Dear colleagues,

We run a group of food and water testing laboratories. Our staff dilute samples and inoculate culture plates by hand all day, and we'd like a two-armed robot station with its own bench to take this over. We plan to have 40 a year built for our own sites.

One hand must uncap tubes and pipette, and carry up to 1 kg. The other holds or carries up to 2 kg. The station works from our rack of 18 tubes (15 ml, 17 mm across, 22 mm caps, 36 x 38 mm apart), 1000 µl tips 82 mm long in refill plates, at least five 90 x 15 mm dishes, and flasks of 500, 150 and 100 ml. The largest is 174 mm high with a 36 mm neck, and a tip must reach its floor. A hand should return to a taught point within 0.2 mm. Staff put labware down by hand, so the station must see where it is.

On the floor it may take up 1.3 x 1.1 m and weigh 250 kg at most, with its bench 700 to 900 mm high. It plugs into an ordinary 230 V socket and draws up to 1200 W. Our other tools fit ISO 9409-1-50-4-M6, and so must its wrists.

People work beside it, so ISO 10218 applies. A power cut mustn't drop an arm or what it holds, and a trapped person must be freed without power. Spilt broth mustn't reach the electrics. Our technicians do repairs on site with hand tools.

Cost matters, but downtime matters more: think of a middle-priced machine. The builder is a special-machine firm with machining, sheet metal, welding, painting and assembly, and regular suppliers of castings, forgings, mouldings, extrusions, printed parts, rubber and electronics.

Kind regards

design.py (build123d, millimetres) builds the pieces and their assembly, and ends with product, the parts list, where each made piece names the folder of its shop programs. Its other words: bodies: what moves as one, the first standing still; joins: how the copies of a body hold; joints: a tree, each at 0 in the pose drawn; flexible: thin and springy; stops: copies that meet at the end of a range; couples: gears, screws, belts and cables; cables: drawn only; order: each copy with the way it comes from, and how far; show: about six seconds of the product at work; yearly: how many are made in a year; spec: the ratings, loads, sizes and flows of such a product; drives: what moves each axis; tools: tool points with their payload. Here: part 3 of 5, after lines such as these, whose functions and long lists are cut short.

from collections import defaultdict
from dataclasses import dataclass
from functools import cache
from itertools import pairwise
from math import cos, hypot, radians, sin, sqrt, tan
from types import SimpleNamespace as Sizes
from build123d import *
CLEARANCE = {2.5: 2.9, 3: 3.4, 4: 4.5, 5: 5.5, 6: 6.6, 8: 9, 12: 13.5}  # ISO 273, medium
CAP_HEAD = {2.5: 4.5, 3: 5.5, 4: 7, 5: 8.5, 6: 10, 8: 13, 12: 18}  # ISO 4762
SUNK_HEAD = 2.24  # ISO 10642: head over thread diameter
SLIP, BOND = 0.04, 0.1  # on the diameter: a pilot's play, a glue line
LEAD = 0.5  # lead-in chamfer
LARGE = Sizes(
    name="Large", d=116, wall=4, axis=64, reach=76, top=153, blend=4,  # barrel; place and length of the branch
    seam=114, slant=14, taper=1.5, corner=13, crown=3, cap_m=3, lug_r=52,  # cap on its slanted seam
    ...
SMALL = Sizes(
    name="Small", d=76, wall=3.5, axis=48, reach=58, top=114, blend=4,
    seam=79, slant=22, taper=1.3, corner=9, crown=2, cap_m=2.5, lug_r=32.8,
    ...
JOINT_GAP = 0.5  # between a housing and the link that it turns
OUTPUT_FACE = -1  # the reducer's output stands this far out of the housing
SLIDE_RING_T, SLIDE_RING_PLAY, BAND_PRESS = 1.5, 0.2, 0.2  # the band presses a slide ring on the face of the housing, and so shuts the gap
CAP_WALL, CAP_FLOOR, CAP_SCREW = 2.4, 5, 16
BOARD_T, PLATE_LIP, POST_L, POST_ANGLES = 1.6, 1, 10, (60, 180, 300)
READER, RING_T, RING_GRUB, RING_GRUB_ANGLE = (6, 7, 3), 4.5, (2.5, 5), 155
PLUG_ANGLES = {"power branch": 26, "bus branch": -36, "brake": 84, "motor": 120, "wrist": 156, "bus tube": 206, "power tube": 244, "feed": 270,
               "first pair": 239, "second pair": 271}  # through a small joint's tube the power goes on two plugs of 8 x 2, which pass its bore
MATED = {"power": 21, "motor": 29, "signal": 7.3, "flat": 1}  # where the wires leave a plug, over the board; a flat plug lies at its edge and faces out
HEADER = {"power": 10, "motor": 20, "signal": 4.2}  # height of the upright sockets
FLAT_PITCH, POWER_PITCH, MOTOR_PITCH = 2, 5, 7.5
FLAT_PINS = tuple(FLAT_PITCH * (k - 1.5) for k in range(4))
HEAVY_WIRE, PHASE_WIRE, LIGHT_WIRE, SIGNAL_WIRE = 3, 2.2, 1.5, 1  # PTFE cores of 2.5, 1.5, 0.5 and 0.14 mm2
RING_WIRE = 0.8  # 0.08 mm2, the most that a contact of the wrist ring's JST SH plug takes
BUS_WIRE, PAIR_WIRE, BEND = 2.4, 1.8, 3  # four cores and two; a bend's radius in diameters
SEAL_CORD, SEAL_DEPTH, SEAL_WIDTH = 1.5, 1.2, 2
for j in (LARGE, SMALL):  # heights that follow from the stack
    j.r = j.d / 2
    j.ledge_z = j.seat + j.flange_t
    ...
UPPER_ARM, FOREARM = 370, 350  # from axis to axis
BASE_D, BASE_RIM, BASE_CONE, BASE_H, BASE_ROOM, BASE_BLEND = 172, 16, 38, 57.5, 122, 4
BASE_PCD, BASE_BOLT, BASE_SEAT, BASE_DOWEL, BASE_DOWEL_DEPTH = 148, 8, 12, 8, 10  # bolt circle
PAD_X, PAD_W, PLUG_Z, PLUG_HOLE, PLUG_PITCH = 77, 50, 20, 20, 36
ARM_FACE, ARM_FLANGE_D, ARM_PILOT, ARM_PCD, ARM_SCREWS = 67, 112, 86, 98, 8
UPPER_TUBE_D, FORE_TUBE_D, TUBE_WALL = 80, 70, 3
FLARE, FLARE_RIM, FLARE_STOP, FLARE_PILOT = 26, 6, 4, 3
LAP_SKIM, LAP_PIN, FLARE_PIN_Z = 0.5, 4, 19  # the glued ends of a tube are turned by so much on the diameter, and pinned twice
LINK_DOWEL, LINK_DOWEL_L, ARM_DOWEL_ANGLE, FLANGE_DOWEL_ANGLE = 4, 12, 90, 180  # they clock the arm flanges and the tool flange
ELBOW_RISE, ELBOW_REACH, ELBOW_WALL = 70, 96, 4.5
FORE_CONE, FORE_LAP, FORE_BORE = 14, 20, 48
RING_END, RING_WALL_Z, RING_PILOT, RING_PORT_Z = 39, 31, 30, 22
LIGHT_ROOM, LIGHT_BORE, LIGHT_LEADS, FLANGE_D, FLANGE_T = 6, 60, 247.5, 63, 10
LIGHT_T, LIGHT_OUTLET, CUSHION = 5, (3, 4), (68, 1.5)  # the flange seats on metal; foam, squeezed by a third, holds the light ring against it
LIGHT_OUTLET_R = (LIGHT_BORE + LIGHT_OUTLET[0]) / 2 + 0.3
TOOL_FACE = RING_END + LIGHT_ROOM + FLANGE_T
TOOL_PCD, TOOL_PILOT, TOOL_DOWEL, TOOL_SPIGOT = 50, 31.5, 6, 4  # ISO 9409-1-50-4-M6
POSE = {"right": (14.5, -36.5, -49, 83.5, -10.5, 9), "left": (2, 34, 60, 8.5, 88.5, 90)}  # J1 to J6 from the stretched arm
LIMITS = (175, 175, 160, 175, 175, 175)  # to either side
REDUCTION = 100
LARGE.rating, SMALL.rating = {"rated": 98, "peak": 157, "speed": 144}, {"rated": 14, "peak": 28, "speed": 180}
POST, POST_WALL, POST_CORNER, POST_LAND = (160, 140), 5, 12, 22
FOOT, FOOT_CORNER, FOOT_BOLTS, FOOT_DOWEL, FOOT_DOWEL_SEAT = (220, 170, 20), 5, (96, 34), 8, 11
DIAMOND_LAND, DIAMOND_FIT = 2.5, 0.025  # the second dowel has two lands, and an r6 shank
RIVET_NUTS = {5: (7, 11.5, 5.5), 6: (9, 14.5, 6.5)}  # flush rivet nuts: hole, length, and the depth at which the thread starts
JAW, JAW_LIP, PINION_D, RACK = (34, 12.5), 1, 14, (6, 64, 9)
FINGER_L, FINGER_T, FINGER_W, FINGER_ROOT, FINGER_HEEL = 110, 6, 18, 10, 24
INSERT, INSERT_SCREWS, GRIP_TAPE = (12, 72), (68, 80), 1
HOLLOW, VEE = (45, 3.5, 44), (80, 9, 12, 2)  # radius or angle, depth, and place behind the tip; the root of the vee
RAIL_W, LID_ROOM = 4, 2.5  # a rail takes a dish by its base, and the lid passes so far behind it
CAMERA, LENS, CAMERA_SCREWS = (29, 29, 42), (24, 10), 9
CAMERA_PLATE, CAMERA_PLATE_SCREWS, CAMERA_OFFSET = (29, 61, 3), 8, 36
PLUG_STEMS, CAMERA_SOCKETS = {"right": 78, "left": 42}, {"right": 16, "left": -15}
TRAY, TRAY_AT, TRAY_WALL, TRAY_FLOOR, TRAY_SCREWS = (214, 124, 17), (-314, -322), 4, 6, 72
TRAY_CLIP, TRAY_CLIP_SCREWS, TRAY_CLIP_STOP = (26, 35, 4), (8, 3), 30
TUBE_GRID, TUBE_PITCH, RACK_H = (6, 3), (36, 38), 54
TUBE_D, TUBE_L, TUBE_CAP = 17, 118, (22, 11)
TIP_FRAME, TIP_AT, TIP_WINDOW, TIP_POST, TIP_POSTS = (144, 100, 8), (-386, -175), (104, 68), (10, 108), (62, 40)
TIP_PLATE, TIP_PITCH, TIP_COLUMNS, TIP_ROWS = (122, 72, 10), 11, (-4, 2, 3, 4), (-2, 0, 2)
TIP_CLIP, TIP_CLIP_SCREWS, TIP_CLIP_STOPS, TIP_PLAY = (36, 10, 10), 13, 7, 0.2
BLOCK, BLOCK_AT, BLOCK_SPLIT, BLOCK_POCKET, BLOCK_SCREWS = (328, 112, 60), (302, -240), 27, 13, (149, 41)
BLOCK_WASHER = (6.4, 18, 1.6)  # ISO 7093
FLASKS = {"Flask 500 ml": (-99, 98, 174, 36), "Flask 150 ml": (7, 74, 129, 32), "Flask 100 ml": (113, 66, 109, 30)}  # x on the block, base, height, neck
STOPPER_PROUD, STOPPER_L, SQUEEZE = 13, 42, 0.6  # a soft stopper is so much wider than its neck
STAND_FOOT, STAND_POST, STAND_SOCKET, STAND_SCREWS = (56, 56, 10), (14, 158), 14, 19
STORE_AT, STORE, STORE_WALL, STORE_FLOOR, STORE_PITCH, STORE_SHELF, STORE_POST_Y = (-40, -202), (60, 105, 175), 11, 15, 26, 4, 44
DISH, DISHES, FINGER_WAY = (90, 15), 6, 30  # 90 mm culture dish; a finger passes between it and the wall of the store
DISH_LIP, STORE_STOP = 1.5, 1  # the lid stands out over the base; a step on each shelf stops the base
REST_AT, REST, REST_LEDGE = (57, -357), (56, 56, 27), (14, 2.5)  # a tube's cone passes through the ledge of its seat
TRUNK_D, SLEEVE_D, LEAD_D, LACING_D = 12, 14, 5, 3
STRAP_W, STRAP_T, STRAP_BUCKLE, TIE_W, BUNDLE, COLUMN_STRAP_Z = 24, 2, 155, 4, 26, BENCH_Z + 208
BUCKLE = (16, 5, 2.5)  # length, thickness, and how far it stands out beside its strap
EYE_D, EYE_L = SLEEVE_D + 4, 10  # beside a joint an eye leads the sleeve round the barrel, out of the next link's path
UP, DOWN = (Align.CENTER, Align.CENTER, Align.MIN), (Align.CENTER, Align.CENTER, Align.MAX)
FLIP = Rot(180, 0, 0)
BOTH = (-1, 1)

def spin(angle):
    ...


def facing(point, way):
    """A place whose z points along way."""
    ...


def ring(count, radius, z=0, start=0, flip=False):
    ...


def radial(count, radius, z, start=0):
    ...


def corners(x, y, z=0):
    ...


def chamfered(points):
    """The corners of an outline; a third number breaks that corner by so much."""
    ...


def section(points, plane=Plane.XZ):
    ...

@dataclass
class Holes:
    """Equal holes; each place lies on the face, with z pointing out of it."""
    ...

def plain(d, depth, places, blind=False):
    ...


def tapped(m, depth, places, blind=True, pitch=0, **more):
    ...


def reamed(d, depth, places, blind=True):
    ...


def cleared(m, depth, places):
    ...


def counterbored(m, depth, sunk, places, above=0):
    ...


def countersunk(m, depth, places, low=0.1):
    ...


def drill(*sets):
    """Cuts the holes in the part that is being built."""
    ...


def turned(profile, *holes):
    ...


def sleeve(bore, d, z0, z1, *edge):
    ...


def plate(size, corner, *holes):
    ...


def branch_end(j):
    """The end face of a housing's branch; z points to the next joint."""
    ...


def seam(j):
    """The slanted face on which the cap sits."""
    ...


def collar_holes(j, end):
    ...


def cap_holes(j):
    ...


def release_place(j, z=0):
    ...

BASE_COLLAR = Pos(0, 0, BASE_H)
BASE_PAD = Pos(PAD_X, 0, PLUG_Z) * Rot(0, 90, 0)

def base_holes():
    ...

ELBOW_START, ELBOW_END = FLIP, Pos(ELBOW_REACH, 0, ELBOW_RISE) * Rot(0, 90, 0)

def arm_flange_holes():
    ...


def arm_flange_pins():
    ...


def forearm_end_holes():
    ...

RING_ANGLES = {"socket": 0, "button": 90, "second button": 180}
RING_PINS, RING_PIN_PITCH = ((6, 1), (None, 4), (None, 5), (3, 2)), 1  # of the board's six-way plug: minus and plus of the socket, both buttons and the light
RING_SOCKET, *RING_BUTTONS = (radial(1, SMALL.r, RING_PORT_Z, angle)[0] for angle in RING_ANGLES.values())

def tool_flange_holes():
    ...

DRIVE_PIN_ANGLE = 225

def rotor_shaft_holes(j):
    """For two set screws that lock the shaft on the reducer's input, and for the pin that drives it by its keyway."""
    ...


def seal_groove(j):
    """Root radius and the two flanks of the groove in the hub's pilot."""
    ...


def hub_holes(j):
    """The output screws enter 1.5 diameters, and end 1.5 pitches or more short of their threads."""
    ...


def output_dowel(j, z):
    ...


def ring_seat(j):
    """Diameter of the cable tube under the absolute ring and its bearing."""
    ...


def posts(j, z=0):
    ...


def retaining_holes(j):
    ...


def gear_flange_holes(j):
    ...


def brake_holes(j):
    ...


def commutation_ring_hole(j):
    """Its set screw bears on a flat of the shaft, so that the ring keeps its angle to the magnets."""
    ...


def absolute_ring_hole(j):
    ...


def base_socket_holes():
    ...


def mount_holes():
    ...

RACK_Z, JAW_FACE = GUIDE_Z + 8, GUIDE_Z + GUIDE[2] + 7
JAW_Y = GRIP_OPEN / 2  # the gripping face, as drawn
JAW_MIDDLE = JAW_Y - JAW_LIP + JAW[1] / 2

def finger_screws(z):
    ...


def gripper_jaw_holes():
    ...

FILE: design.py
def make_gripper_jaw():
    low = RACK_Z + RACK[2]
    with BuildPart() as piece:
        with Locations((0, JAW_MIDDLE, low)):
            Box(JAW[0], JAW[1], JAW_FACE - low, align=UP)
            Box(JAW[0] + 6, JAW[1], 9, align=UP)
        with Locations(((PINION_D + RACK[0]) / 2, JAW_MIDDLE + (JAW[1] - RACK[1]) / 2, RACK_Z)):
            Box(*RACK[:2], RACK[2] - 0.3, align=UP)
        with Locations(((PINION_D + RACK[0]) / 2, JAW_MIDDLE, RACK_Z)):
            Box(RACK[0], JAW[1] - 2, RACK[2], align=UP)
        drill(gripper_jaw_holes())
    return piece.part


FINGER_Y = JAW_Y + INSERT[0]  # the blade's inner face


def insert_screws(y):
    return [facing((0, y, JAW_FACE + z), (0, 1, 0)) for z in INSERT_SCREWS]


def finger_holes():
    return cleared(4, FINGER_ROOT, finger_screws(JAW_FACE + FINGER_ROOT)), countersunk(3, FINGER_T, insert_screws(FINGER_Y + FINGER_T))


def make_finger():
    root, outer = JAW_FACE + FINGER_ROOT, FINGER_Y + FINGER_T
    with BuildPart() as piece:
        with BuildSketch(Plane.YZ):
            Polygon(*chamfered([(JAW_Y - JAW_LIP, JAW_FACE), (outer, JAW_FACE, 3), (outer, JAW_FACE + FINGER_L, 2), (FINGER_Y, JAW_FACE + FINGER_L), (FINGER_Y, root),
                                (JAW_Y - JAW_LIP, root, 1)]), align=None)
        extrude(amount=JAW[0] / 2, both=True)
        with BuildSketch(Plane.XZ):  # the blade is narrow, to pass between the shelves of the store
            with Locations([(s * (FINGER_W + JAW[0]) / 2, JAW_FACE + FINGER_HEEL + FINGER_L / 2) for s in BOTH]):
                RectangleRounded(JAW[0], FINGER_L, 7)
        extrude(amount=outer, both=True, mode=Mode.SUBTRACT)
        drill(*finger_holes())
    return piece.part


LID_FLOOR = JAW_Y + HOLLOW[1] + LID_ROOM  # between the two rails


def insert_holes():
    return tapped(3, FINGER_Y - LID_FLOOR, insert_screws(FINGER_Y), blind=False)


def insert_outline(under):
    """So far under the gripping face, which has a wide hollow for flasks and dishes, and a vee at the tip for tubes."""
    end, (radius, deep, back), (angle, vee_deep, vee_back, root) = JAW_FACE + FINGER_L, HOLLOW, VEE
    apex, flank = JAW_Y + vee_deep + under / sin(radians(angle / 2)), INSERT[0] * tan(radians(angle / 2))
    with BuildSketch(Plane.YZ) as outline:
        with Locations((FINGER_Y, end)):
            Rectangle(INSERT[0] - under, INSERT[1], align=Align.MAX)
        with Locations((JAW_Y + deep - radius, end - back)):
            Circle(radius + under, mode=Mode.SUBTRACT)
        Polygon((apex, end - vee_back), *[(apex - INSERT[0], end - vee_back - s * flank) for s in BOTH], align=None, mode=Mode.SUBTRACT)
        fillet(outline.vertices().sort_by_distance((apex, end - vee_back, 0))[0], root + under)
    return outline.sketch


def make_finger_insert():
    with BuildPart() as piece:
        extrude(insert_outline(GRIP_TAPE), amount=FINGER_W / 2, both=True)
        with Locations((0, LID_FLOOR, JAW_FACE)):
            Box(FINGER_W - 2 * RAIL_W, INSERT[0], FINGER_L, align=(Align.CENTER, Align.MAX, Align.MIN), mode=Mode.SUBTRACT)
        drill(insert_holes())
    return piece.part


def make_grip_tape():
    """On one rail."""
    with BuildPart() as piece:
        extrude(insert_outline(0), amount=RAIL_W / 2, both=True)
        extrude(insert_outline(GRIP_TAPE), amount=RAIL_W, both=True, mode=Mode.SUBTRACT)
    return piece.part


# Wrist cameras
def camera_plate_holes():
    t = CAMERA_PLATE[2]
    return cleared(4, t, [Pos(s * CAMERA_PLATE_SCREWS, 0, t) for s in BOTH]), countersunk(3, t,
            [Pos(0, CAMERA_OFFSET + s * CAMERA_SCREWS, 0) * FLIP for s in BOTH])


def make_camera_bracket():
    with BuildPart() as piece:
        add(Pos(0, CAMERA_PLATE[1] / 2 - 7, 0) * plate(CAMERA_PLATE, 3))
        drill(*camera_plate_holes())
    return piece.part


def wrist_camera_holes():
    """Two on the side opposite the socket, two on the next side."""
    return tapped(3, 6, [at for z in (-CAMERA_SCREWS, CAMERA_SCREWS) for at in radial(4, CAMERA[0] / 2, z, 180)[:2]])


def make_wrist_camera():
    """It looks along z; its two sockets face +x."""
    with BuildPart() as piece:
        add(Pos(0, 0, -CAMERA[2] / 2) * plate(CAMERA, 2))
        with Locations((0, 0, CAMERA[2] / 2)):
            Cylinder(LENS[0] / 2, LENS[1], align=UP)
        with Locations((0, 0, CAMERA[2] / 2 + LENS[1])):
            Cylinder(LENS[0] / 2 - 3, 4, mode=Mode.SUBTRACT)
        drill(wrist_camera_holes(), camera_socket())
    return piece.part


def camera_socket():
    return tapped(5, 6, [radial(1, CAMERA[0] / 2, z)[0] for z in CAMERA_SOCKETS.values()], pitch=0.5)


def make_camera_plug(stem):
    with BuildPart() as piece:
        revolve(section([(0, -5), (2.5, -5), (2.5, 0), (4.5, 0), (4.5, 7), (2.8, 7), (2.8, stem - 22), (4.5, stem - 20), (4.5, stem - 6), (2.5, stem - 6),
                         (2.5, stem - 3), (4, stem - 3), (4, stem), (0, stem)]), Axis.Z)
        with Locations(Pos(0, 0, stem - 13) * Rot(0, 90, 0)):
            Cylinder(3.6, 14, align=UP)
    return piece.part


# ================================================================ fixtures; each stands on z = 0
def tray_holes():
    return countersunk(6, TRAY_FLOOR, [Pos(s * TRAY_SCREWS, 0, TRAY_FLOOR) for s in BOTH])


def tray_ends():
    """Where the two clips stand: y up, z outward."""
    return [spin(a) * Location(Plane.YZ.offset(TRAY[0] / 2)) for a in (0, 180)]


def tray_clip_screws(z):
    return [Pos(s * TRAY_CLIP_SCREWS[0], TRAY_CLIP_SCREWS[1], z) for s in BOTH]


def tray_end_holes():
    return tapped(3, 7.5, [end * at for end in tray_ends() for at in tray_clip_screws(0)])


def tray_clip_holes():
    """The upper screw stands close to the rack's middle shelf."""
    return cleared(3, TRAY_CLIP[2], tray_clip_screws(TRAY_CLIP[2])), tapped(4, TRAY_CLIP[2], [Pos(0, TRAY_CLIP_STOP, TRAY_CLIP[2])], blind=False)


def make_tray_clip():
    with BuildPart() as piece:
        with BuildSketch():
            RectangleRounded(*TRAY_CLIP[:2], 2, align=(Align.CENTER, Align.MIN))
        extrude(amount=TRAY_CLIP[2])
        drill(*tray_clip_holes())
    return piece.part


def make_tube_tray():
    with BuildPart() as piece:
        add(plate(TRAY, 6))
        with BuildSketch(Plane.XY.offset(TRAY_FLOOR)):
            RectangleRounded(TRAY[0] - 2 * TRAY_WALL, TRAY[1] - 2 * TRAY_WALL, 7)
        extrude(amount=TRAY[2], mode=Mode.SUBTRACT)
        drill(tray_holes(), tray_end_holes())
    return piece.part


def tube_places():
    return list(GridLocations(*TUBE_PITCH, *TUBE_GRID))


def make_tube_rack():
    w, depth = TRAY[0] - 2 * TRAY_WALL - 1, TRAY[1] - 2 * TRAY_WALL - 1
    with BuildPart() as piece:
        for z in (0, RACK_H / 2 - 4, RACK_H - 2):
            add(Pos(0, 0, z) * plate((w, depth, 2), 7))
        with Locations(corners(w / 2 - 1, TUBE_PITCH[1]) + corners(TUBE_PITCH[0], TUBE_PITCH[1] / 2) + corners(2 * TUBE_PITCH[0],
                TUBE_PITCH[1] / 2) + [Pos(0, s * TUBE_PITCH[1] / 2, 0) for s in BOTH]):
            Box(2, 22, RACK_H, align=UP)
        with Locations([at * Pos(0, 0, 2) for at in tube_places()]):
            Cylinder(TUBE_D / 2 + 0.3, RACK_H, align=UP, mode=Mode.SUBTRACT)
    return piece.part


def make_tube():
    r = TUBE_D / 2
    return turned([(0, 0), (2, 0), (r, 21), (r, TUBE_L), (r - 1, TUBE_L), (r - 1, 21), (1.4, 1), (0, 1)])


def make_tube_cap():
    r, top = TUBE_CAP[0] / 2, TUBE_L + 1.5
    return turned([(TUBE_D / 2, top - TUBE_CAP[1]), (r, top - TUBE_CAP[1]), (r, top, 1), (0, top), (0, TUBE_L), (TUBE_D / 2, TUBE_L)])


def tip_clips():
    """On the frame, flush with each of its edges; y points outward."""
    return [spin(90 * k) * Pos(0, (TIP_FRAME[1 - k % 2] - TIP_CLIP[1]) / 2, TIP_FRAME[2]) for k in range(4)]


def tip_clip_holes():
    """For two screws from below, and for two set screws that centre the refill plate."""
    return (tapped(3, TIP_CLIP[2], [Pos(s * TIP_CLIP_SCREWS, 0, 0) * FLIP for s in BOTH], blind=False),
            tapped(4, TIP_CLIP[1], [facing((s * TIP_CLIP_STOPS, TIP_CLIP[1] / 2, TIP_CLIP[2] / 2), (0, 1, 0)) for s in BOTH], blind=False))


def make_tip_clip():
    with BuildPart() as piece:
        Box(*TIP_CLIP, align=UP)
        drill(*tip_clip_holes())
    return piece.part


def tip_frame_holes():
    t = TIP_FRAME[2]
    return (countersunk(5, t, corners(*TIP_POSTS, t)), cleared(6, t, [Pos(s * TIP_POSTS[0], 0, t) for s in BOTH]),
            cleared(3, t, [clip * Pos(0, 0, -t) * at for clip in tip_clips() for at in tip_clip_holes()[0].places]))


def make_tip_frame():
    with BuildPart() as piece:
        with BuildSketch():
            RectangleRounded(*TIP_FRAME[:2], 4)
            RectangleRounded(*TIP_WINDOW, 4, mode=Mode.SUBTRACT)
        extrude(amount=TIP_FRAME[2])
        drill(*tip_frame_holes())
    return piece.part


def post_profile(size):
    return [(0, 0), (size[0] / 2, 0, LEAD), (size[0] / 2, size[1], LEAD), (0, size[1])]


def tip_post_holes():
    return tapped(5, 11, [FLIP, Pos(0, 0, TIP_POST[1])])


def make_tip_post():
    return turned(post_profile(TIP_POST), tip_post_holes())


def make_tip_plate():
    with BuildPart() as piece:
        add(plate(TIP_PLATE, 3))
        add(Pos(0, 0, -4) * plate((TIP_WINDOW[0] - 0.6, TIP_WINDOW[1] - 0.6, 4), 4))
        with GridLocations(TIP_PITCH, TIP_PITCH, 9, 5):
            Cylinder(3.9, 30, mode=Mode.SUBTRACT)
    return piece.part


def block_screws(z):
    return [Pos(s * BLOCK_SCREWS[0], s * BLOCK_SCREWS[1], z) for s in BOTH]


def block_riser_holes():
    return cleared(6, BLOCK_SPLIT, block_screws(BLOCK_SPLIT))


def make_block_riser():
    return plate((*BLOCK[:2], BLOCK_SPLIT), 4, block_riser_holes())


def flask_block_holes():
    thick, sunk = BLOCK[2] - BLOCK_SPLIT, 17.5
    return Holes(block_screws(thick), CLEARANCE[6], thick, bore=(BLOCK_WASHER[1] + 2, sunk), low=sunk - BLOCK_WASHER[2])


def make_flask_block():
    thick = BLOCK[2] - BLOCK_SPLIT
    with BuildPart() as piece:
        add(plate((*BLOCK[:2], thick), 4, flask_block_holes()))
        for x, base, _, _ in FLASKS.values():
            with Locations((x, 0, thick)):
                Cylinder(base / 2 + 1, BLOCK_POCKET, align=DOWN, mode=Mode.SUBTRACT)
    return piece.part


def make_flask(name):
    _, base, height, neck = FLASKS[name]

    def body(wall):
        r = neck / 2 - wall
        with BuildSketch(Plane.XZ) as half:
            Polygon((0, wall), (base / 2 + 2.5 - wall, wall), (r, 0.68 * height), (r, height - 8), (r + 4, height), (0, height), align=None)
            fillet(half.vertices().sort_by(Axis.X)[-1], 9 - wall)
        return half.sketch

    with BuildPart() as piece:
        revolve(body(0), Axis.Z)
        revolve(body(1.8), Axis.Z, mode=Mode.SUBTRACT)
    return piece.part


def make_stopper(name):
    """Its top on z = 0."""
    r = FLASKS[name][3] / 2 - 1.8
    return turned([(0, -STOPPER_L), (r - 1, -STOPPER_L, 1), (r, -STOPPER_PROUD - 14), (r + SQUEEZE / 2, -STOPPER_PROUD - 8), (r + 1, 0, 1), (0, 0)])

def stand_foot_holes():
    t = STAND_FOOT[2]
    return counterbored(6, t, 6, [Pos(s * STAND_SCREWS, s * STAND_SCREWS, t) for s in BOTH]), countersunk(6, t, [FLIP])


def make_stand_foot():
    return plate(STAND_FOOT, 3, *stand_foot_holes())


def stand_post_holes():
    return tapped(6, 13, [FLIP])


def make_stand_post():
    return turned(post_profile((STAND_POST[0] - SLIP, STAND_POST[1])), stand_post_holes())


def socket_holes(wall):
    # The bore for a stand's post, and the set screw from the side
    return reamed(STAND_POST[0], STAND_SOCKET, [FLIP]), tapped(5, wall - STAND_POST[0] / 2 + 1, radial(1, wall, STAND_SOCKET / 2), blind=False)


def shelf_tops():
    return [STORE_FLOOR + STORE_SHELF + k * STORE_PITCH for k in range(DISHES)]


DISH_STOP_Y = STORE_WALL - STORE_POST_Y + FINGER_WAY + DISH_LIP


def make_plate_store():
    """A comb, open to the back; origin in its underside, on the axis of its post."""
    front = -STORE_POST_Y
    with BuildPart() as piece:
        with BuildSketch(Plane.YZ):
            with Locations((front, 0)):
                Rectangle(*STORE[1:], align=Align.MIN)
            with Locations([(front + STORE_WALL, z + STORE_STOP) for z in shelf_tops()]):
                RectangleRounded(2 * STORE[1], STORE_PITCH - STORE_SHELF - STORE_STOP, 8.5, align=Align.MIN, mode=Mode.SUBTRACT)
            with Locations([(DISH_STOP_Y, z) for z in shelf_tops()]):
                Rectangle(STORE[1], 2 * STORE_STOP, align=Align.MIN, mode=Mode.SUBTRACT)
        extrude(amount=STORE[0] / 2, both=True)
        drill(*socket_holes(STORE[0] / 2))
    return piece.part


def make_dish():
    r, h = DISH[0] / 2, DISH[1]
    return turned([(0, 0), (r - DISH_LIP, 0), (r - DISH_LIP, h - 8), (r, h - 8), (r, h), (0, h), (0, h - 1), (r - 2.5, h - 1), (r - 2.5, 1), (0, 1)])


REST_SEATS = ((-9, -9, 33, 9), (16, 15, TUBE_D + 0.5, REST[2] - REST_LEDGE[1]))  # x, y, diameter and depth: for a stopper and for a tube


def rest_ledge_hole():
    return plain(REST_LEDGE[0], REST[2], [Pos(*REST_SEATS[1][:2], REST[2])])


def make_stopper_rest():
    with BuildPart() as piece:
        add(plate(REST, 3, *socket_holes(REST[0] / 2), rest_ledge_hole()))
        for x, y, d, deep in REST_SEATS:
            with Locations((x, y, REST[2])):
                Cylinder(d / 2, deep, align=DOWN, mode=Mode.SUBTRACT)
                Cone(d / 2, d / 2 + LEAD, LEAD, align=DOWN, mode=Mode.SUBTRACT)
    return piece.part


# ================================================================ straps and standard parts
def add_buckle(d, width, thick):
    with Locations(spin(STRAP_BUCKLE) * Pos(d / 2 + thick, 0, width / 2)):
        Box(3 * thick, 4 * thick, width)
        if width > TIE_W:
            Box(BUCKLE[1], BUCKLE[0], width + 2 * BUCKLE[2], align=(Align.MIN, Align.CENTER, Align.CENTER))
            with Locations([(thick, s * BUCKLE[0] / 5, 0) for s in BOTH]):  # its two slots
                Box(BUCKLE[1], BUCKLE[0] / 4, width, align=(Align.MIN, Align.CENTER, Align.CENTER), mode=Mode.SUBTRACT)


def make_eye_strap(d, width, eye, thick=STRAP_T):
    """Tight round a barrel, with an eye at +x that holds the cable along its own y."""
    with BuildPart() as piece:
        Cylinder(d / 2 + thick, width, align=UP)
        add_buckle(d, width, thick)
        with Locations(eye.position):
            Box(d / 2, EYE_L - 4, TIE_W, align=(Align.MAX, Align.CENTER, Align.CENTER))
        with Locations(eye):
            Cylinder(EYE_D / 2, EYE_L, rotation=(90, 0, 0))
            Cylinder(SLEEVE_D / 2, EYE_L, rotation=(90, 0, 0), mode=Mode.SUBTRACT)
        Cylinder(d / 2, width, align=UP, mode=Mode.SUBTRACT)
    return piece.part


def make_strap(d, width, far, thick=STRAP_T):
    """Webbing round a barrel and round the cable that lies against it at +x."""
    def outline(grow):
        r, small = d / 2 + grow, SLEEVE_D / 2 + 2 + grow
        lean = (r - small) / far
        with BuildSketch() as round_both:
            Circle(r)
            with Locations((far, 0)):
                Circle(small)
            Polygon(*[(x + size * lean, s * size * sqrt(1 - lean ** 2))
                      for x, size, s in ((0, r, 1), (0, r, -1), (far, small, -1), (far, small, 1))], align=None)
        return round_both.sketch

    with BuildPart() as piece:
        extrude(outline(thick), amount=width)
        add_buckle(d, width, thick)
        extrude(outline(0), amount=width, mode=Mode.SUBTRACT)
    return piece.part


def make_column_strap():
    with BuildPart() as piece:
        for grow, mode in ((STRAP_T, Mode.ADD), (0, Mode.SUBTRACT)):
            with BuildSketch():
                with Locations((BUNDLE / 2, 0)):
                    RectangleRounded(POST[0] + BUNDLE + 2 * grow, POST[1] + 2 * grow, POST_CORNER + grow)
            extrude(amount=STRAP_W + 4, mode=mode)
    return piece.part


@cache
def make_screw(standard, m, length):
    """Its bearing face on z = 0, its shank down."""
    r, tip = m / 2, min(0.12 * m, 0.6)
    shank = [(0, -length), (r, -length, tip)]
    head, top = {
        "ISO4762": ([(r, 0), (CAP_HEAD[m] / 2, 0), (CAP_HEAD[m] / 2, m, 0.1 * m)], m),
        "ISO7380": ([(r, 0), (0.95 * m, 0), (0.95 * m, 0.1 * m), (0.75 * m, 0.36 * m), (0.42 * m, 0.55 * m)], 0.55 * m),
        "ISO10642": ([(r, -0.62 * m), (SUNK_HEAD * r, 0)], 0),
        "ISO4026": ([(r, 0)], 0),
    }[standard]
    with BuildPart() as piece:
        revolve(section([*shank, *head, (0, top)]), Axis.Z)
        with BuildSketch(Plane.XY.offset(top)):
            RegularPolygon({"ISO4762": 0.46, "ISO4026": 0.29}.get(standard, 0.35) * m, 6)
        extrude(amount=-0.45 * m, mode=Mode.SUBTRACT)
    return piece.part


def make_nut(m, flats, height):
    with BuildPart() as piece:
        revolve(section([(m / 2, 0), (0.58 * flats, 0, 0.07 * flats), (0.58 * flats, height, 0.07 * flats), (m / 2, height)]), Axis.Z)
        with BuildSketch():
            RegularPolygon(flats / 2, 6, major_radius=False, rotation=30)
        extrude(amount=height, mode=Mode.INTERSECT)
    return piece.part


def make_rivet_nut(m):
    """Its head flush with z = 0."""
    hole, length, start = RIVET_NUTS[m]
    return turned([(m / 2, -length), (hole / 2, -length, 0.3), (hole / 2, -0.5), (hole / 2 + 0.5, 0), (m / 2 + 0.3, 0), (m / 2 + 0.3, -start), (m / 2, -start)])


def make_block_washer():
    return sleeve(*BLOCK_WASHER[:2], -BLOCK_WASHER[2], 0)


def make_dowel(d, length):
    # Ground to m6 and tight in its reamed hole; drawn at the nominal size
    return turned([(0, 0), (d / 2, 0, d / 10), (d / 2, length, d / 10), (0, length)])


def make_diamond_pin(d, length, shank):
    """Over its shank only two lands are left, toward y, so that it yields along the line to its fellow."""
    with BuildPart() as piece:
        add([make_dowel(d, length), make_dowel(d + DIAMOND_FIT, FOOT_DOWEL_SEAT)])
        with BuildSketch(Plane.XY.offset(shank)):
            Circle(d)
            Polygon(*[(s * x, s * y) for s in BOTH for x, y in ((DIAMOND_LAND / 2, -d / 2), (0.4 * d, 0), (DIAMOND_LAND / 2, d / 2))], align=None, mode=Mode.SUBTRACT)
        extrude(amount=length, mode=Mode.SUBTRACT)
    return piece.part


STUD, STANDOFF_AF = 6, 5.5


def make_standoff(length):
    with BuildPart() as piece:
        revolve(section([(0, 0), (0.59 * STANDOFF_AF, 0, 0.08 * STANDOFF_AF), (0.59 * STANDOFF_AF, length, 0.08 * STANDOFF_AF), (1.5, length),
                         (1.5, length - STUD), (0, length - STUD)]), Axis.Z)
        with BuildSketch():
            RegularPolygon(STANDOFF_AF / 2, 6, major_radius=False, rotation=30)
        extrude(amount=length, mode=Mode.INTERSECT)
        revolve(section([(0, -STUD), (1.5, -STUD, 0.3), (1.5, -0.75), (1.175, -0.75), (1.175, 0), (0, 0)]), Axis.Z)  # stud with its undercut
    return piece.part

# ================================================================ where every copy stands, what it belongs to and when it goes in
PLACES, BODIES = defaultdict(list), defaultdict(list, frame=[])
JOINS, JOINTS, COUPLES, DRIVES, STOPS, TOOLS, CABLES, ORDER = [], [], [], [], [], [], [], []
SCREW_NAMES, SCREWS = {"ISO4762": "Cap screw", "ISO7380": "Button screw", "ISO10642": "Countersunk screw", "ISO4026": "Set screw"}, {}
X, Y, Z = (1, 0, 0), (0, 1, 0), (0, 0, 1)
BACK_X, BACK_Y, BACK_Z = (-1, 0, 0), (0, -1, 0), (0, 0, -1)


def point(frame, local=(0, 0, 0)):
    return [round(v, 3) for v in (frame * Pos(*local)).position]


def heading(frame, way=Z):
    return [round(v, 6) for v in ((frame * Pos(*way)).position - frame.position).normalized()]


def put(piece, at, body="frame"):
    PLACES[piece].append(at)
    BODIES[body].append(f"{piece}-{len(PLACES[piece])}")
    return BODIES[body][-1]


def step(copies, frame=Pos(), way=Z, travel=60):
    return {"put": [copies] if isinstance(copies, str) else copies, "from": heading(frame, way), "travel": travel}


def in_place(copy, how):
    return {"put": [copy], "in_place": how}


def group(name, *steps):
    """Built aside."""
    ORDER.append({"group": name, "steps": list(steps)})
    return "@" + name


def screw_in(standard, m, length, frame, seats, body="frame", lift=0):
    """One step for each direction from which the screws come. With a lift, each comes in from its x side and goes down by so much."""
    piece, ways, singly = f"{SCREW_NAMES[standard]} M{m}x{length}", defaultdict(list), []
    SCREWS[piece] = (standard, m, length)
    for at in seats.seats() if isinstance(seats, Holes) else seats:
        copy = put(piece, frame * at, body)
        ways[tuple(heading(frame * at))].append(copy)
        singly.append({"put": [copy], "path": [[lift * v for v in heading(frame * at)], [80 * v for v in heading(frame * at, X)]]})
    return singly if lift else [{"put": copies, "from": list(way), "travel": length + 10} for way, copies in ways.items()]


def set_screws(size, frame, holes, shaft, body="frame"):
    """In radial holes, down on a shaft that has play in a bore of this diameter."""
    m, length = size
    return screw_in("ISO4026", m, length, frame,
                    [at * Pos(0, 0, (shaft - SLIP) / 2 + length - hypot(at.position.X, at.position.Y)) for at in holes.places], body)


def join(a, b, how):
    JOINS.append([a, b, how])


def joint(name, kind, on, moves, frame, way=Z, **more):
    JOINTS.append({"name": name, "type": kind, "on": on, "moves": moves, "at": point(frame), "axis": heading(frame, way), **more})


def via(body, frame, local, way):
    return [body, point(frame, local), heading(frame, way)]


def backward(route):
    return [[body, at, [-v for v in way]] for body, at, way in reversed(route)]


def cable(d, finish, route):
    CABLES.append({"d": d, "finish": finish, "through": route})


def core(d, finish, plug, side, lane):
    """One wire: the kind of its plug, its place across that plug, and its lane (x, y) in a cable tube."""
    return Sizes(d=d, finish=f"{finish} plastic", plug=plug, side=side, lane=lane, bend=BEND * d)


ARM_PAIR = [core(HEAVY_WIRE, finish, "power", s * POWER_PITCH / 2, (s * 1.6, 1.8)) for s, finish in zip(BOTH, ("black", "red"))]
WRIST_PAIRS = [core(LIGHT_WIRE, "red" if side < 0 else "black", "flat", side, lane) for side, lane in zip(FLAT_PINS, ((-0.8, 2.2), (-0.8, 0.6), (0.8, 0.6), (0.8, 2.2)))]
TUBE_PAIRS = [(name, core(LIGHT_WIRE, finish, "flat", s * FLAT_PITCH / 2, wire.lane), wire)  # socket and wire at the tube's end, and the same wire at the branch's
              for name, pair in (("first pair", WRIST_PAIRS[1:3]), ("second pair", WRIST_PAIRS[::3])) for s, finish, wire in zip(BOTH, ("red", "black"), pair)]
BUS = core(BUS_WIRE, "yellow", "signal", 0, (0, -2))


def along(m, name, side, *rows):
    """Points (radius, z, outward, upward) in the upright plane through a socket, so far to its side."""
    return [via(m.body, m.frame * spin(PLUG_ANGLES[name]), (r, side, z), (out, 0, up)) for r, z, out, up in rows]


def from_socket(m, name, wire, up=1):
    """A wire's first points, until it runs up or down, and the place that it has reached."""
    r, z = m.j.plug_r, m.j.board_z + BOARD_T + MATED[wire.plug]
    if wire.plug == "flat":
        rows = [(m.j.board_d / 2 - 0.5, z, 1, 0), (m.j.board_d / 2 - 0.5 + wire.bend, z + up * wire.bend, 0, up)]
    else:
        rows = [(r, m.j.board_z + BOARD_T + HEADER[wire.plug], 0, 1), (r, z, 0, 1)]
    return along(m, name, wire.side, *rows), point(spin(PLUG_ANGLES[name]), (rows[-1][0], wire.side, rows[-1][1]))


def arch(m, name, wire, end):
    """From a socket up, over the retaining plate and down again at end."""
    route, (x, y, z) = from_socket(m, name, wire)
    run, spring = hypot(end[0] - x, end[1] - y), max(z, m.j.tube_end - 1)
    way = ((end[0] - x) / run, (end[1] - y) / run, 0)
    flats = [wire.bend, run - wire.bend] if run > 2 * wire.bend + 1 else [run / 2]
    return [*route, *[via(m.body, m.frame, (x, y, spring), Z)] * (spring > z + 0.5),
            *[via(m.body, m.frame, (x + way[0] * far, y + way[1] * far, spring + flats[0]), way) for far in flats], via(m.body, m.frame, (*end, spring), BACK_Z)]


def through_tube(m, name, wire):
    return arch(m, name, wire, wire.lane) + [via(m.out_body, m.out, (*wire.lane, m.j.hub_back + 1), BACK_Z)]


def through_branch(m, name, wire):
    """Down past the motor case, and out along the branch."""
    j, (shift, y) = m.j, wire.lane
    x = (j.case_d / 2 + j.r - j.wall) / 2 + shift
    start = from_socket(m, name, wire, up=-1)[0] if wire.plug == "flat" else arch(m, name, wire, (x, y))
    return start + [via(m.body, m.frame, (x, y, j.axis + shift + wire.bend), BACK_Z), via(m.body, m.frame, (x + wire.bend, y, j.axis + shift), X)]


def round_edge(m, name, wire, r, side):
    """From the back of the brake round the board's edge to a socket on top, so that the board lifts out with its plugs on."""
    j, bend = m.j, wire.bend
    z, top = j.brake_z + j.brake_t, j.board_z + BOARD_T + MATED[wire.plug]
    out = j.board_d / 2 + (bend - 0.5 if wire.plug == "flat" else bend / 2 + 1.5)
    rise = [(out, top - bend, 0, 1), (out - bend, top, -1, 0)] if wire.plug == "flat" else [
        (out, z + 2 * bend, 0, 1), (out, top, 0, 1), ((out + j.plug_r) / 2, top + (out - j.plug_r) / 2, -1, 0), (j.plug_r, top, 0, -1),
        (j.plug_r, j.board_z + BOARD_T + HEADER[wire.plug], 0, -1)]
    return along(m, name, side, (r, z, 0, 1), ((r + out) / 2, z + bend, 1, 0)) + along(m, name, wire.side, *rise)


def build_joint(name, j, housing_name, frame, body, out, out_body):
    """A joint module. frame and body are the housing's, out and out_body the output's."""
    size, motor, lamination, grub = j.name, f"{name} motor", Pos(0, 0, j.stack_z), frame * spin(RING_GRUB_ANGLE)

    def fixed(piece, at=Pos()):
        return put(f"{size} {piece}", frame * at, body)

    def turning(piece, at=Pos()):
        return put(f"{size} {piece}", frame * at, motor)

    def driven(piece, at=Pos()):
        return put(f"{size} {piece}", out * at, out_body)

    shell, gear, flexspline, generator = put(housing_name, frame, body), fixed("reducer housing"), driven("reducer output"), turning("wave generator")
    shaft, rotor = turning("rotor shaft"), turning("rotor", lamination)
    drive_at = frame * spin(DRIVE_PIN_ANGLE) * radial(1, j.input_d / 2 - j.key_out, rotor_shaft_holes(j)[1].places[0].position.Z)[0]
    drive_pin = dowel(*j.key, drive_at, shaft, motor)
    case, stack, windings = fixed("motor case"), fixed("stator", lamination), fixed("windings", lamination)
    outer, inner = fixed("bearing outer ring", Pos(0, 0, j.rear)), turning("bearing inner ring", Pos(0, 0, j.rear))
    washer = fixed("wave washer", Pos(0, 0, j.rear + j.bearing[2]))
    brake, disc, brake_hub = fixed("brake"), turning("brake disc"), turning("brake hub")
    fast_ring, slow_ring = turning("commutation ring"), put(f"{size} absolute ring", grub, out_body)
    flange, tube, seal = driven("hub"), driven("cable tube"), driven("hub seal", Pos(0, 0, seal_groove(j)[1] + SEAL_WIDTH / 2))
    # The output's dowel is set with anaerobic retaining compound, so that no pressing force passes the crossed roller bearing
    pin = dowel(j.dowel, LINK_DOWEL_L, out * output_dowel(j, OUTPUT_FACE + j.dowel_seat), flexspline, out_body, how="glue")
    key = hub_key(j, out * hub_holes(j)[2].places[0], flange, out_body)
    board, clip = fixed("drive board", Pos(0, 0, j.board_z)), fixed("retaining plate", Pos(0, 0, j.plate_z))
    tail_outer, tail_inner = fixed("tube bearing outer ring", Pos(0, 0, j.plate_z)), driven("tube bearing inner ring", Pos(0, 0, j.plate_z))
    reader = frame * spin(180) * Pos(j.ring_d / 2 - 1.5, 0, j.board_z)
    readers = put("Commutation reader", reader * FLIP, body), put("Absolute reader", reader * Pos(0, 0, BOARD_T), body)
    lower, upper = ([put(f"Standoff M3x{POST_L}", frame * at, body) for at in posts(j, z)] for z in (j.brake_z + j.brake_t, j.board_z + BOARD_T))
    rubber, lid, button = fixed("gasket", seam(j)), fixed("cap"), put("Release button", frame * release_place(j, j.button_z), body)
    for a, b, how in ((rotor, shaft, "glue"), (stack, case, "glue"), (inner, shaft, "press"), (tail_outer, clip, "press"), (tube, flange, "press"),
                      (readers[0], board, "solder"), (readers[1], board, "solder"), (button, lid, "snap")):
        join(a, b, how)
    stator = group(f"{name} stator", step(case, frame), step([stack, windings], frame, BACK_Z, 80))
    spindle = group(f"{name} shaft", step(shaft, frame), drive_pin)
    cartridge = group(f"{name} cartridge", step([gear, flexspline, generator], frame), step(spindle, frame),
                      *set_screws(j.grub, frame, rotor_shaft_holes(j)[0], j.input_d, motor), step(rotor, frame, Z, 80), step(stator, frame, Z, 110),
                      step([outer, inner], frame), step(washer, frame), step([brake, disc, brake_hub], frame),
                      *screw_in("ISO4762", j.brake_m, j.brake_l, frame, brake_holes(j)[0], body), step(fast_ring, frame),
                      *set_screws(RING_GRUB, frame, commutation_ring_hole(j), j.flats + SLIP, motor))
    output = group(f"{name} output", step(flange, frame), step(tube, frame, BACK_Z, 150), key, in_place(seal, "opened"))
    card = group(f"{name} board", step(board, frame), step(readers[0], frame, BACK_Z), step(readers[1], frame))
    steady = group(f"{name} steady", step(clip, frame), step([tail_outer, tail_inner], frame, BACK_Z))
    module = group(f"{name} joint", step(shell, frame), step(cartridge, frame, BACK_Z, 120),
                   *screw_in("ISO4762", j.gear_m, j.gear_l, frame, gear_flange_holes(j), body), pin, step(output, frame, BACK_Z, 150),
                   *screw_in("ISO4762", j.out_m, j.out_l, out, hub_holes(j)[0], out_body), step(lower, frame), step(card, frame), step(upper, frame),
                   step(slow_ring, frame), *set_screws(RING_GRUB, grub, absolute_ring_hole(j), ring_seat(j) + SLIP - 0.01, out_body), step(steady, frame),
                   *screw_in("ISO7380", 3, 10, frame * Pos(0, 0, j.plate_z), retaining_holes(j), body))
    hood = group(f"{name} cap", step(lid, frame), step(button, frame, travel=20))
    closing = [step(rubber, frame), step(hood, frame), *screw_in("ISO4762", j.cap_m, CAP_SCREW, frame, cap_holes(j), body, lift=j.top - j.axis)]
    m = Sizes(name=name, j=j, frame=frame, body=body, out=out, out_body=out_body, shell=shell, module=module, closing=closing, by=[stack, rotor],
              gearing=[generator, flexspline])
    # Every lead ends in a keyed plug on top of the board; the plugs are drawn as the straight ends of their wires
    d, plug, sides = (PHASE_WIRE, "motor", (-MOTOR_PITCH, 0, MOTOR_PITCH)) if j is LARGE else (LIGHT_WIRE, "flat", FLAT_PINS[:2] + FLAT_PINS[3:])
    for strand, side in zip(ring(3, 0.6 * d, start=-120), sides):
        wire, r, across = core(d, "orange", plug, side, None), j.lead_r + strand.position.X, strand.position.Y
        cable(d, wire.finish, along(m, "motor", across, (r, j.stack_z + j.stack + j.coil, 0, 1)) + round_edge(m, "motor", wire, r, across))
    for s in BOTH:
        wire = core(SIGNAL_WIRE, "blue", "signal", 0.6 * s, None)
        cable(wire.d, wire.finish, round_edge(m, "brake", wire, j.plug_r + 1, wire.side))
    return m


def dowel(d, length, at, host, body="frame", piece="Dowel", how="press"):
    """Set into its host, along -z; it stands on the place given."""
    pin = put(f"{piece} {d}x{length}", at, body)
    join(pin, host, how)
    return step(pin, at, travel=length + 10)


def hub_key(j, hole, host, body):
    return dowel(*j.key, hole * Pos(0, 0, j.key_out - j.key[1]), host, body)


def collar_seal(j, end, body):
    """The slide ring goes on its collar before the hub enters."""
    return step(put(f"{j.name} slide ring", end * Pos(0, 0, JOINT_GAP - SLIDE_RING_T), body), end, travel=20)


def couple_collar(j, end, body, cover=None):
    """The radial screws of a collar, and the band that hides them."""
    cover_band = put(cover or f"{j.name} band", end, body)
    return [*screw_in("ISO10642", j.radial_m, j.radial_l, Pos(), collar_holes(j, end), body), in_place(cover_band, "opened")], cover_band


def build_arm(side, mount):
    q, link = POSE[side], ["frame", *(f"{side} {name}" for name in ("shoulder", "upper arm", "forearm", "wrist 1", "wrist 2", "hand"))]
    gap, stand_off = Pos(0, 0, JOINT_GAP), Pos(0, 0, -JOINT_GAP)
    out1 = mount * BASE_COLLAR * gap
    f1 = out1 * spin(q[0])
    out2 = f1 * branch_end(LARGE) * gap
    f2 = out2 * spin(180 + q[1])
    f3 = f2 * Pos(UPPER_ARM, 0, 0) * spin(180)
    out3 = f3 * spin(180 + q[2])
    elbow = out3 * stand_off * FLIP
    f4 = elbow * Pos(FOREARM, 0, ELBOW_RISE - SMALL.axis) * spin(180)
    out4 = f4 * spin(180 + q[3])
    f5 = out4 * stand_off * branch_end(SMALL).inverse()
    out5 = f5 * spin(180 + q[4])
    f6 = out5 * stand_off * branch_end(SMALL).inverse()
    out6 = f6 * spin(180 + q[5])
    wrist = out6 * stand_off * FLIP
    rows = [
        (LARGE, "Shoulder housing", f1, link[1], out1, link[0]),
        (LARGE, "Arm housing", f2, link[2], out2, link[1]),
        (LARGE, "Arm housing", f3, link[2], out3, link[3]),
        (SMALL, "Wrist housing", f4, link[3], out4, link[4]),
        (SMALL, "Wrist housing", f5, link[4], out5, link[5]),
        (SMALL, "Wrist housing", f6, link[5], out6, link[6]),
    ]
    m = [build_joint(f"{side} J{k + 1}", *row) for k, row in enumerate(rows)]
    for k, unit in enumerate(m):
        joint(unit.name, "hinge", link[k], link[k + 1], unit.frame, range=[round(-LIMITS[k] - q[k], 1), round(LIMITS[k] - q[k], 1)])
        joint(f"{unit.name} rotor", "hinge", unit.body, f"{unit.name} motor", unit.frame)
        COUPLES.append({"follows": f"{unit.name} rotor", "drive": unit.name, "ratio": REDUCTION if k < 2 else -REDUCTION, "between": unit.gearing,
                        "unit": True})
        DRIVES.append({"joint": unit.name, "by": unit.by, **unit.j.rating, "brake": True})

    faces = [f * Pos(ARM_FACE, 0, LARGE.axis) * Rot(0, 90, 0) for f in (f2, f3)]
    flanges, tube = [put("Arm flange", at, link[2]) for at in faces], put("Upper arm tube", faces[0] * Pos(0, 0, FLARE_STOP), link[2])
    upper_arm = group(f"{side} upper arm tube", step(tube), *[step(copy, at, BACK_Z) for copy, at in zip(flanges, faces)],
                      *[dowel(LAP_PIN, 8, at * hole, copy, link[2]) for copy, at in zip(flanges, faces)
                        for hole in radial(2, UPPER_TUBE_D / 2 - TUBE_WALL, FLARE_PIN_Z)],
                      *[dowel(LINK_DOWEL, LINK_DOWEL_L, at * arm_flange_pins()[1].places[0] * Pos(0, 0, -LINK_DOWEL_L / 2), copy, link[2])
                        for copy, at in zip(flanges, faces)])
    ends = [elbow * ELBOW_END, f4 * branch_end(SMALL)]
    plugs, fore_tube = [put("Forearm end", at, link[3]) for at in ends], put("Forearm tube", ends[0] * Pos(0, 0, FORE_CONE), link[3])
    forearm = group(f"{side} forearm tube", step(fore_tube), *[step(copy, at, BACK_Z) for copy, at in zip(plugs, ends)],
                    *[dowel(LAP_PIN, 6, at * hole, copy, link[3]) for copy, at in zip(plugs, ends)
                      for hole in radial(2, FORE_TUBE_D / 2 - 6.1, FORE_CONE + FORE_LAP / 2)],
                    *[hub_key(SMALL, at * forearm_end_holes()[1].places[0], copy, link[3]) for copy, at in zip(plugs, ends)])
    for a, b in [(copy, tube) for copy in flanges] + [(copy, fore_tube) for copy in plugs]:
        join(a, b, "glue")
    ring_copy, light, face = put("Wrist ring", wrist, link[6]), put("Light ring", wrist, link[6]), put("Tool flange", wrist, link[6])
    end_ring = group(f"{side} wrist ring", step(ring_copy), *[step(put("Wrist button", wrist * at, link[6]), wrist * at) for at in RING_BUTTONS],
                     step(put("Wrist socket", wrist * RING_SOCKET, link[6]), wrist * RING_SOCKET),
                     dowel(LINK_DOWEL, LINK_DOWEL_L, wrist * ring(1, TOOL_PCD / 2, RING_END - LINK_DOWEL_L / 2, FLANGE_DOWEL_ANGLE)[0], ring_copy, link[6]),
                     step(put("Light cushion", wrist * Pos(0, 0, RING_END), link[6]), wrist), step(light, wrist), step(face, wrist),
                     *screw_in("ISO4762", 4, 16, wrist, tool_flange_holes()[0], link[6]), collar_seal(SMALL, wrist * FLIP, link[6]))
    bend = group(f"{side} elbow", step(put("Elbow", elbow, link[3])), collar_seal(LARGE, elbow * ELBOW_START, link[3]))
    wrists = [group(f"{unit.name} with its seal", step(unit.module), collar_seal(SMALL, at * stand_off, unit.body)) for unit, at in ((m[4], out4), (m[5], out5))]
    pad, pins = mount * BASE_PAD, [put(f"Dowel {BASE_DOWEL}x20", mount * at * Pos(0, 0, -10.5)) for at in mount_holes()[1].places]
    base_collar, base_band = couple_collar(LARGE, mount * BASE_COLLAR, "frame")
    elbow_collar, elbow_band = couple_collar(LARGE, elbow * ELBOW_START, link[3])
    # The arm grows from its base, one module at a time: the leads are drawn through the next tube or branch and plugged into the open board; the caps go on last
    steps = [step(pins, mount), step(put("Arm base", mount), mount), *screw_in("ISO4762", BASE_BOLT, 25, mount, base_holes()[0]),
             step(put("Base socket", pad), pad), *screw_in("ISO4762", 3, 10, pad, base_socket_holes()), step(put("Base plug", pad), pad),
             collar_seal(LARGE, mount * BASE_COLLAR, "frame"), step(m[0].module, mount), *base_collar,
             collar_seal(LARGE, out2 * stand_off, link[1]), step(m[1].module, f2), *couple_collar(LARGE, out2 * stand_off, link[1])[0],
             step(upper_arm, faces[0]), *screw_in("ISO4762", 5, 14, faces[0], arm_flange_holes(), link[2], lift=FLARE),
             step(m[2].module, faces[0]), *screw_in("ISO4762", 5, 14, faces[1], arm_flange_holes(), link[2], lift=FLARE),
             step(bend, elbow), *elbow_collar,
             step(forearm, ends[0]), *couple_collar(SMALL, ends[0], link[3], "Forearm band")[0],
             step(m[3].module, ends[0]), *couple_collar(SMALL, ends[1], link[3], "Forearm band")[0],
             step(wrists[0], f4, BACK_Z), *couple_collar(SMALL, out4 * stand_off, link[4])[0],
             step(wrists[1], f5, BACK_Z), *couple_collar(SMALL, out5 * stand_off, link[5])[0],
             step(end_ring, wrist), *couple_collar(SMALL, wrist * FLIP, link[6])[0], *[closing for unit in m for closing in unit.closing]]

    for k, wire in enumerate([*ARM_PAIR, BUS]):
        line, (x, y), r = "bus" if wire is BUS else "power", wire.lane, BASE_ROOM / 2 - 22 + 3.5 * k
        # One turn of slack lies in the base, to take the twist of J1 and to let its module off the collar
        slack = [via("frame", mount * spin(a), (r, 0, PLUG_Z + 4 - a / 30), Y) for a in (60, 150, 240, 315)]
        cable(wire.d, wire.finish, [*through_tube(m[0], f"{line} tube", wire), via("frame", mount, (x, y, PLUG_Z + 18), BACK_Z),
                                    via("frame", mount, (x + 12, y, PLUG_Z + 6), X), *slack,
                                    *[via("frame", mount, (reach, 3.5 - 3.5 * k, PLUG_Z), X) for reach in (PAD_X - 22, PAD_X)]])
        cable(wire.d, wire.finish, through_branch(m[0], f"{line} branch", wire) + backward(through_tube(m[1], f"{line} tube", wire)))
        cable(wire.d, wire.finish, through_branch(m[1], f"{line} branch", wire) + backward(through_branch(m[2], f"{line} branch", wire)))
    for wire in [*WRIST_PAIRS, BUS]:
        line, (x, y) = "bus" if wire is BUS else "power", wire.lane
        round_elbow = [via(link[3], elbow, (x, -y, ELBOW_RISE - 35), Z), via(link[3], elbow, (35, -y, ELBOW_RISE - x), X)]
        cable(wire.d, wire.finish,
              through_tube(m[2], "bus tube" if wire is BUS else "feed", wire) + round_elbow + backward(through_branch(m[3], f"{line} branch", wire)))
    for k in (3, 4):  # the bus lead's plug, 6.3 x 4.2, goes through the tube first, then the two flat ones
        cable(BUS.d, BUS.finish, through_tube(m[k], "bus tube", BUS) + backward(through_branch(m[k + 1], "bus branch", BUS)))
        for name, near, far in TUBE_PAIRS:
            cable(near.d, near.finish, through_tube(m[k], name, near) + backward(through_branch(m[k + 1], "power branch", far)))
    terminal = SMALL.r - 11  # inner end of the wrist's buttons and socket
    for angle, contacts in zip([*RING_ANGLES.values(), LIGHT_LEADS], RING_PINS):
        rows = [(8, RING_PORT_Z, X), (terminal, RING_PORT_Z, X)] if angle != LIGHT_LEADS else [
            (14, RING_PORT_Z, X), (terminal - 6, RING_PORT_Z, X), (terminal, RING_WALL_Z - 3, Z),
            (LIGHT_OUTLET_R, RING_END + LIGHT_ROOM - LIGHT_T - LIGHT_OUTLET[1], Z)]
        for s, finish, contact in zip(BOTH, ("black", "red"), contacts):
            lane = point(spin(-angle), (2.2, -0.6 * s, 0))[:2]
            if contact:
                cable(RING_WIRE, f"{finish} plastic", through_tube(m[5], "wrist", core(RING_WIRE, finish, "signal", (contact - 3.5) * RING_PIN_PITCH, lane))
                      + [via(link[6], wrist * spin(angle), (r, 0.6 * s, z), way) for r, z, way in rows])
    for pair in pairwise(RING_ANGLES.values()):  # the buttons take their minus from the socket, from solder lug to solder lug
        cable(RING_WIRE, "black plastic", [via(link[6], wrist * spin(angle), (terminal, -0.6, RING_PORT_Z + 1), way) for angle, way in zip(pair, (BACK_X, X))])
    return Sizes(side=side, link=link, mount=mount, pad=pad, pins=pins, band=base_band, faces=faces, tube=tube, ends=ends, fore_tube=fore_tube,
                 tool=wrist * Pos(0, 0, TOOL_FACE), face=face, elbow=elbow, elbow_band=elbow_band, steps=steps)


def wrist_camera(arm, seat, roll):
    """Camera, plug and bracket, built aside; roll turns the camera onto its side against the bracket."""
    body, at = arm.link[6], seat * Pos(0, CAMERA_OFFSET, CAMERA_PLATE[2] + CAMERA[0] / 2) * roll
    plug = at * radial(1, CAMERA[0] / 2, CAMERA_SOCKETS[arm.side])[0] * spin(PLUG_TURN[arm.side])
    unit = group(f"{arm.side} camera", step(put("Camera bracket", seat, body)), step(put("Wrist camera", at, body), seat),
                 *screw_in("ISO10642", 3, 8, seat, camera_plate_holes()[1], body), step(put(f"{arm.side.title()} camera plug", plug, body), plug))
    return unit, plug


PLUG_TURN = {"right": 0, "left": 180}


def tool_dowel(arm):
    return dowel(TOOL_DOWEL, 12, arm.tool * Pos(TOOL_PCD / 2, 0, -6.5), arm.face, arm.link[6])
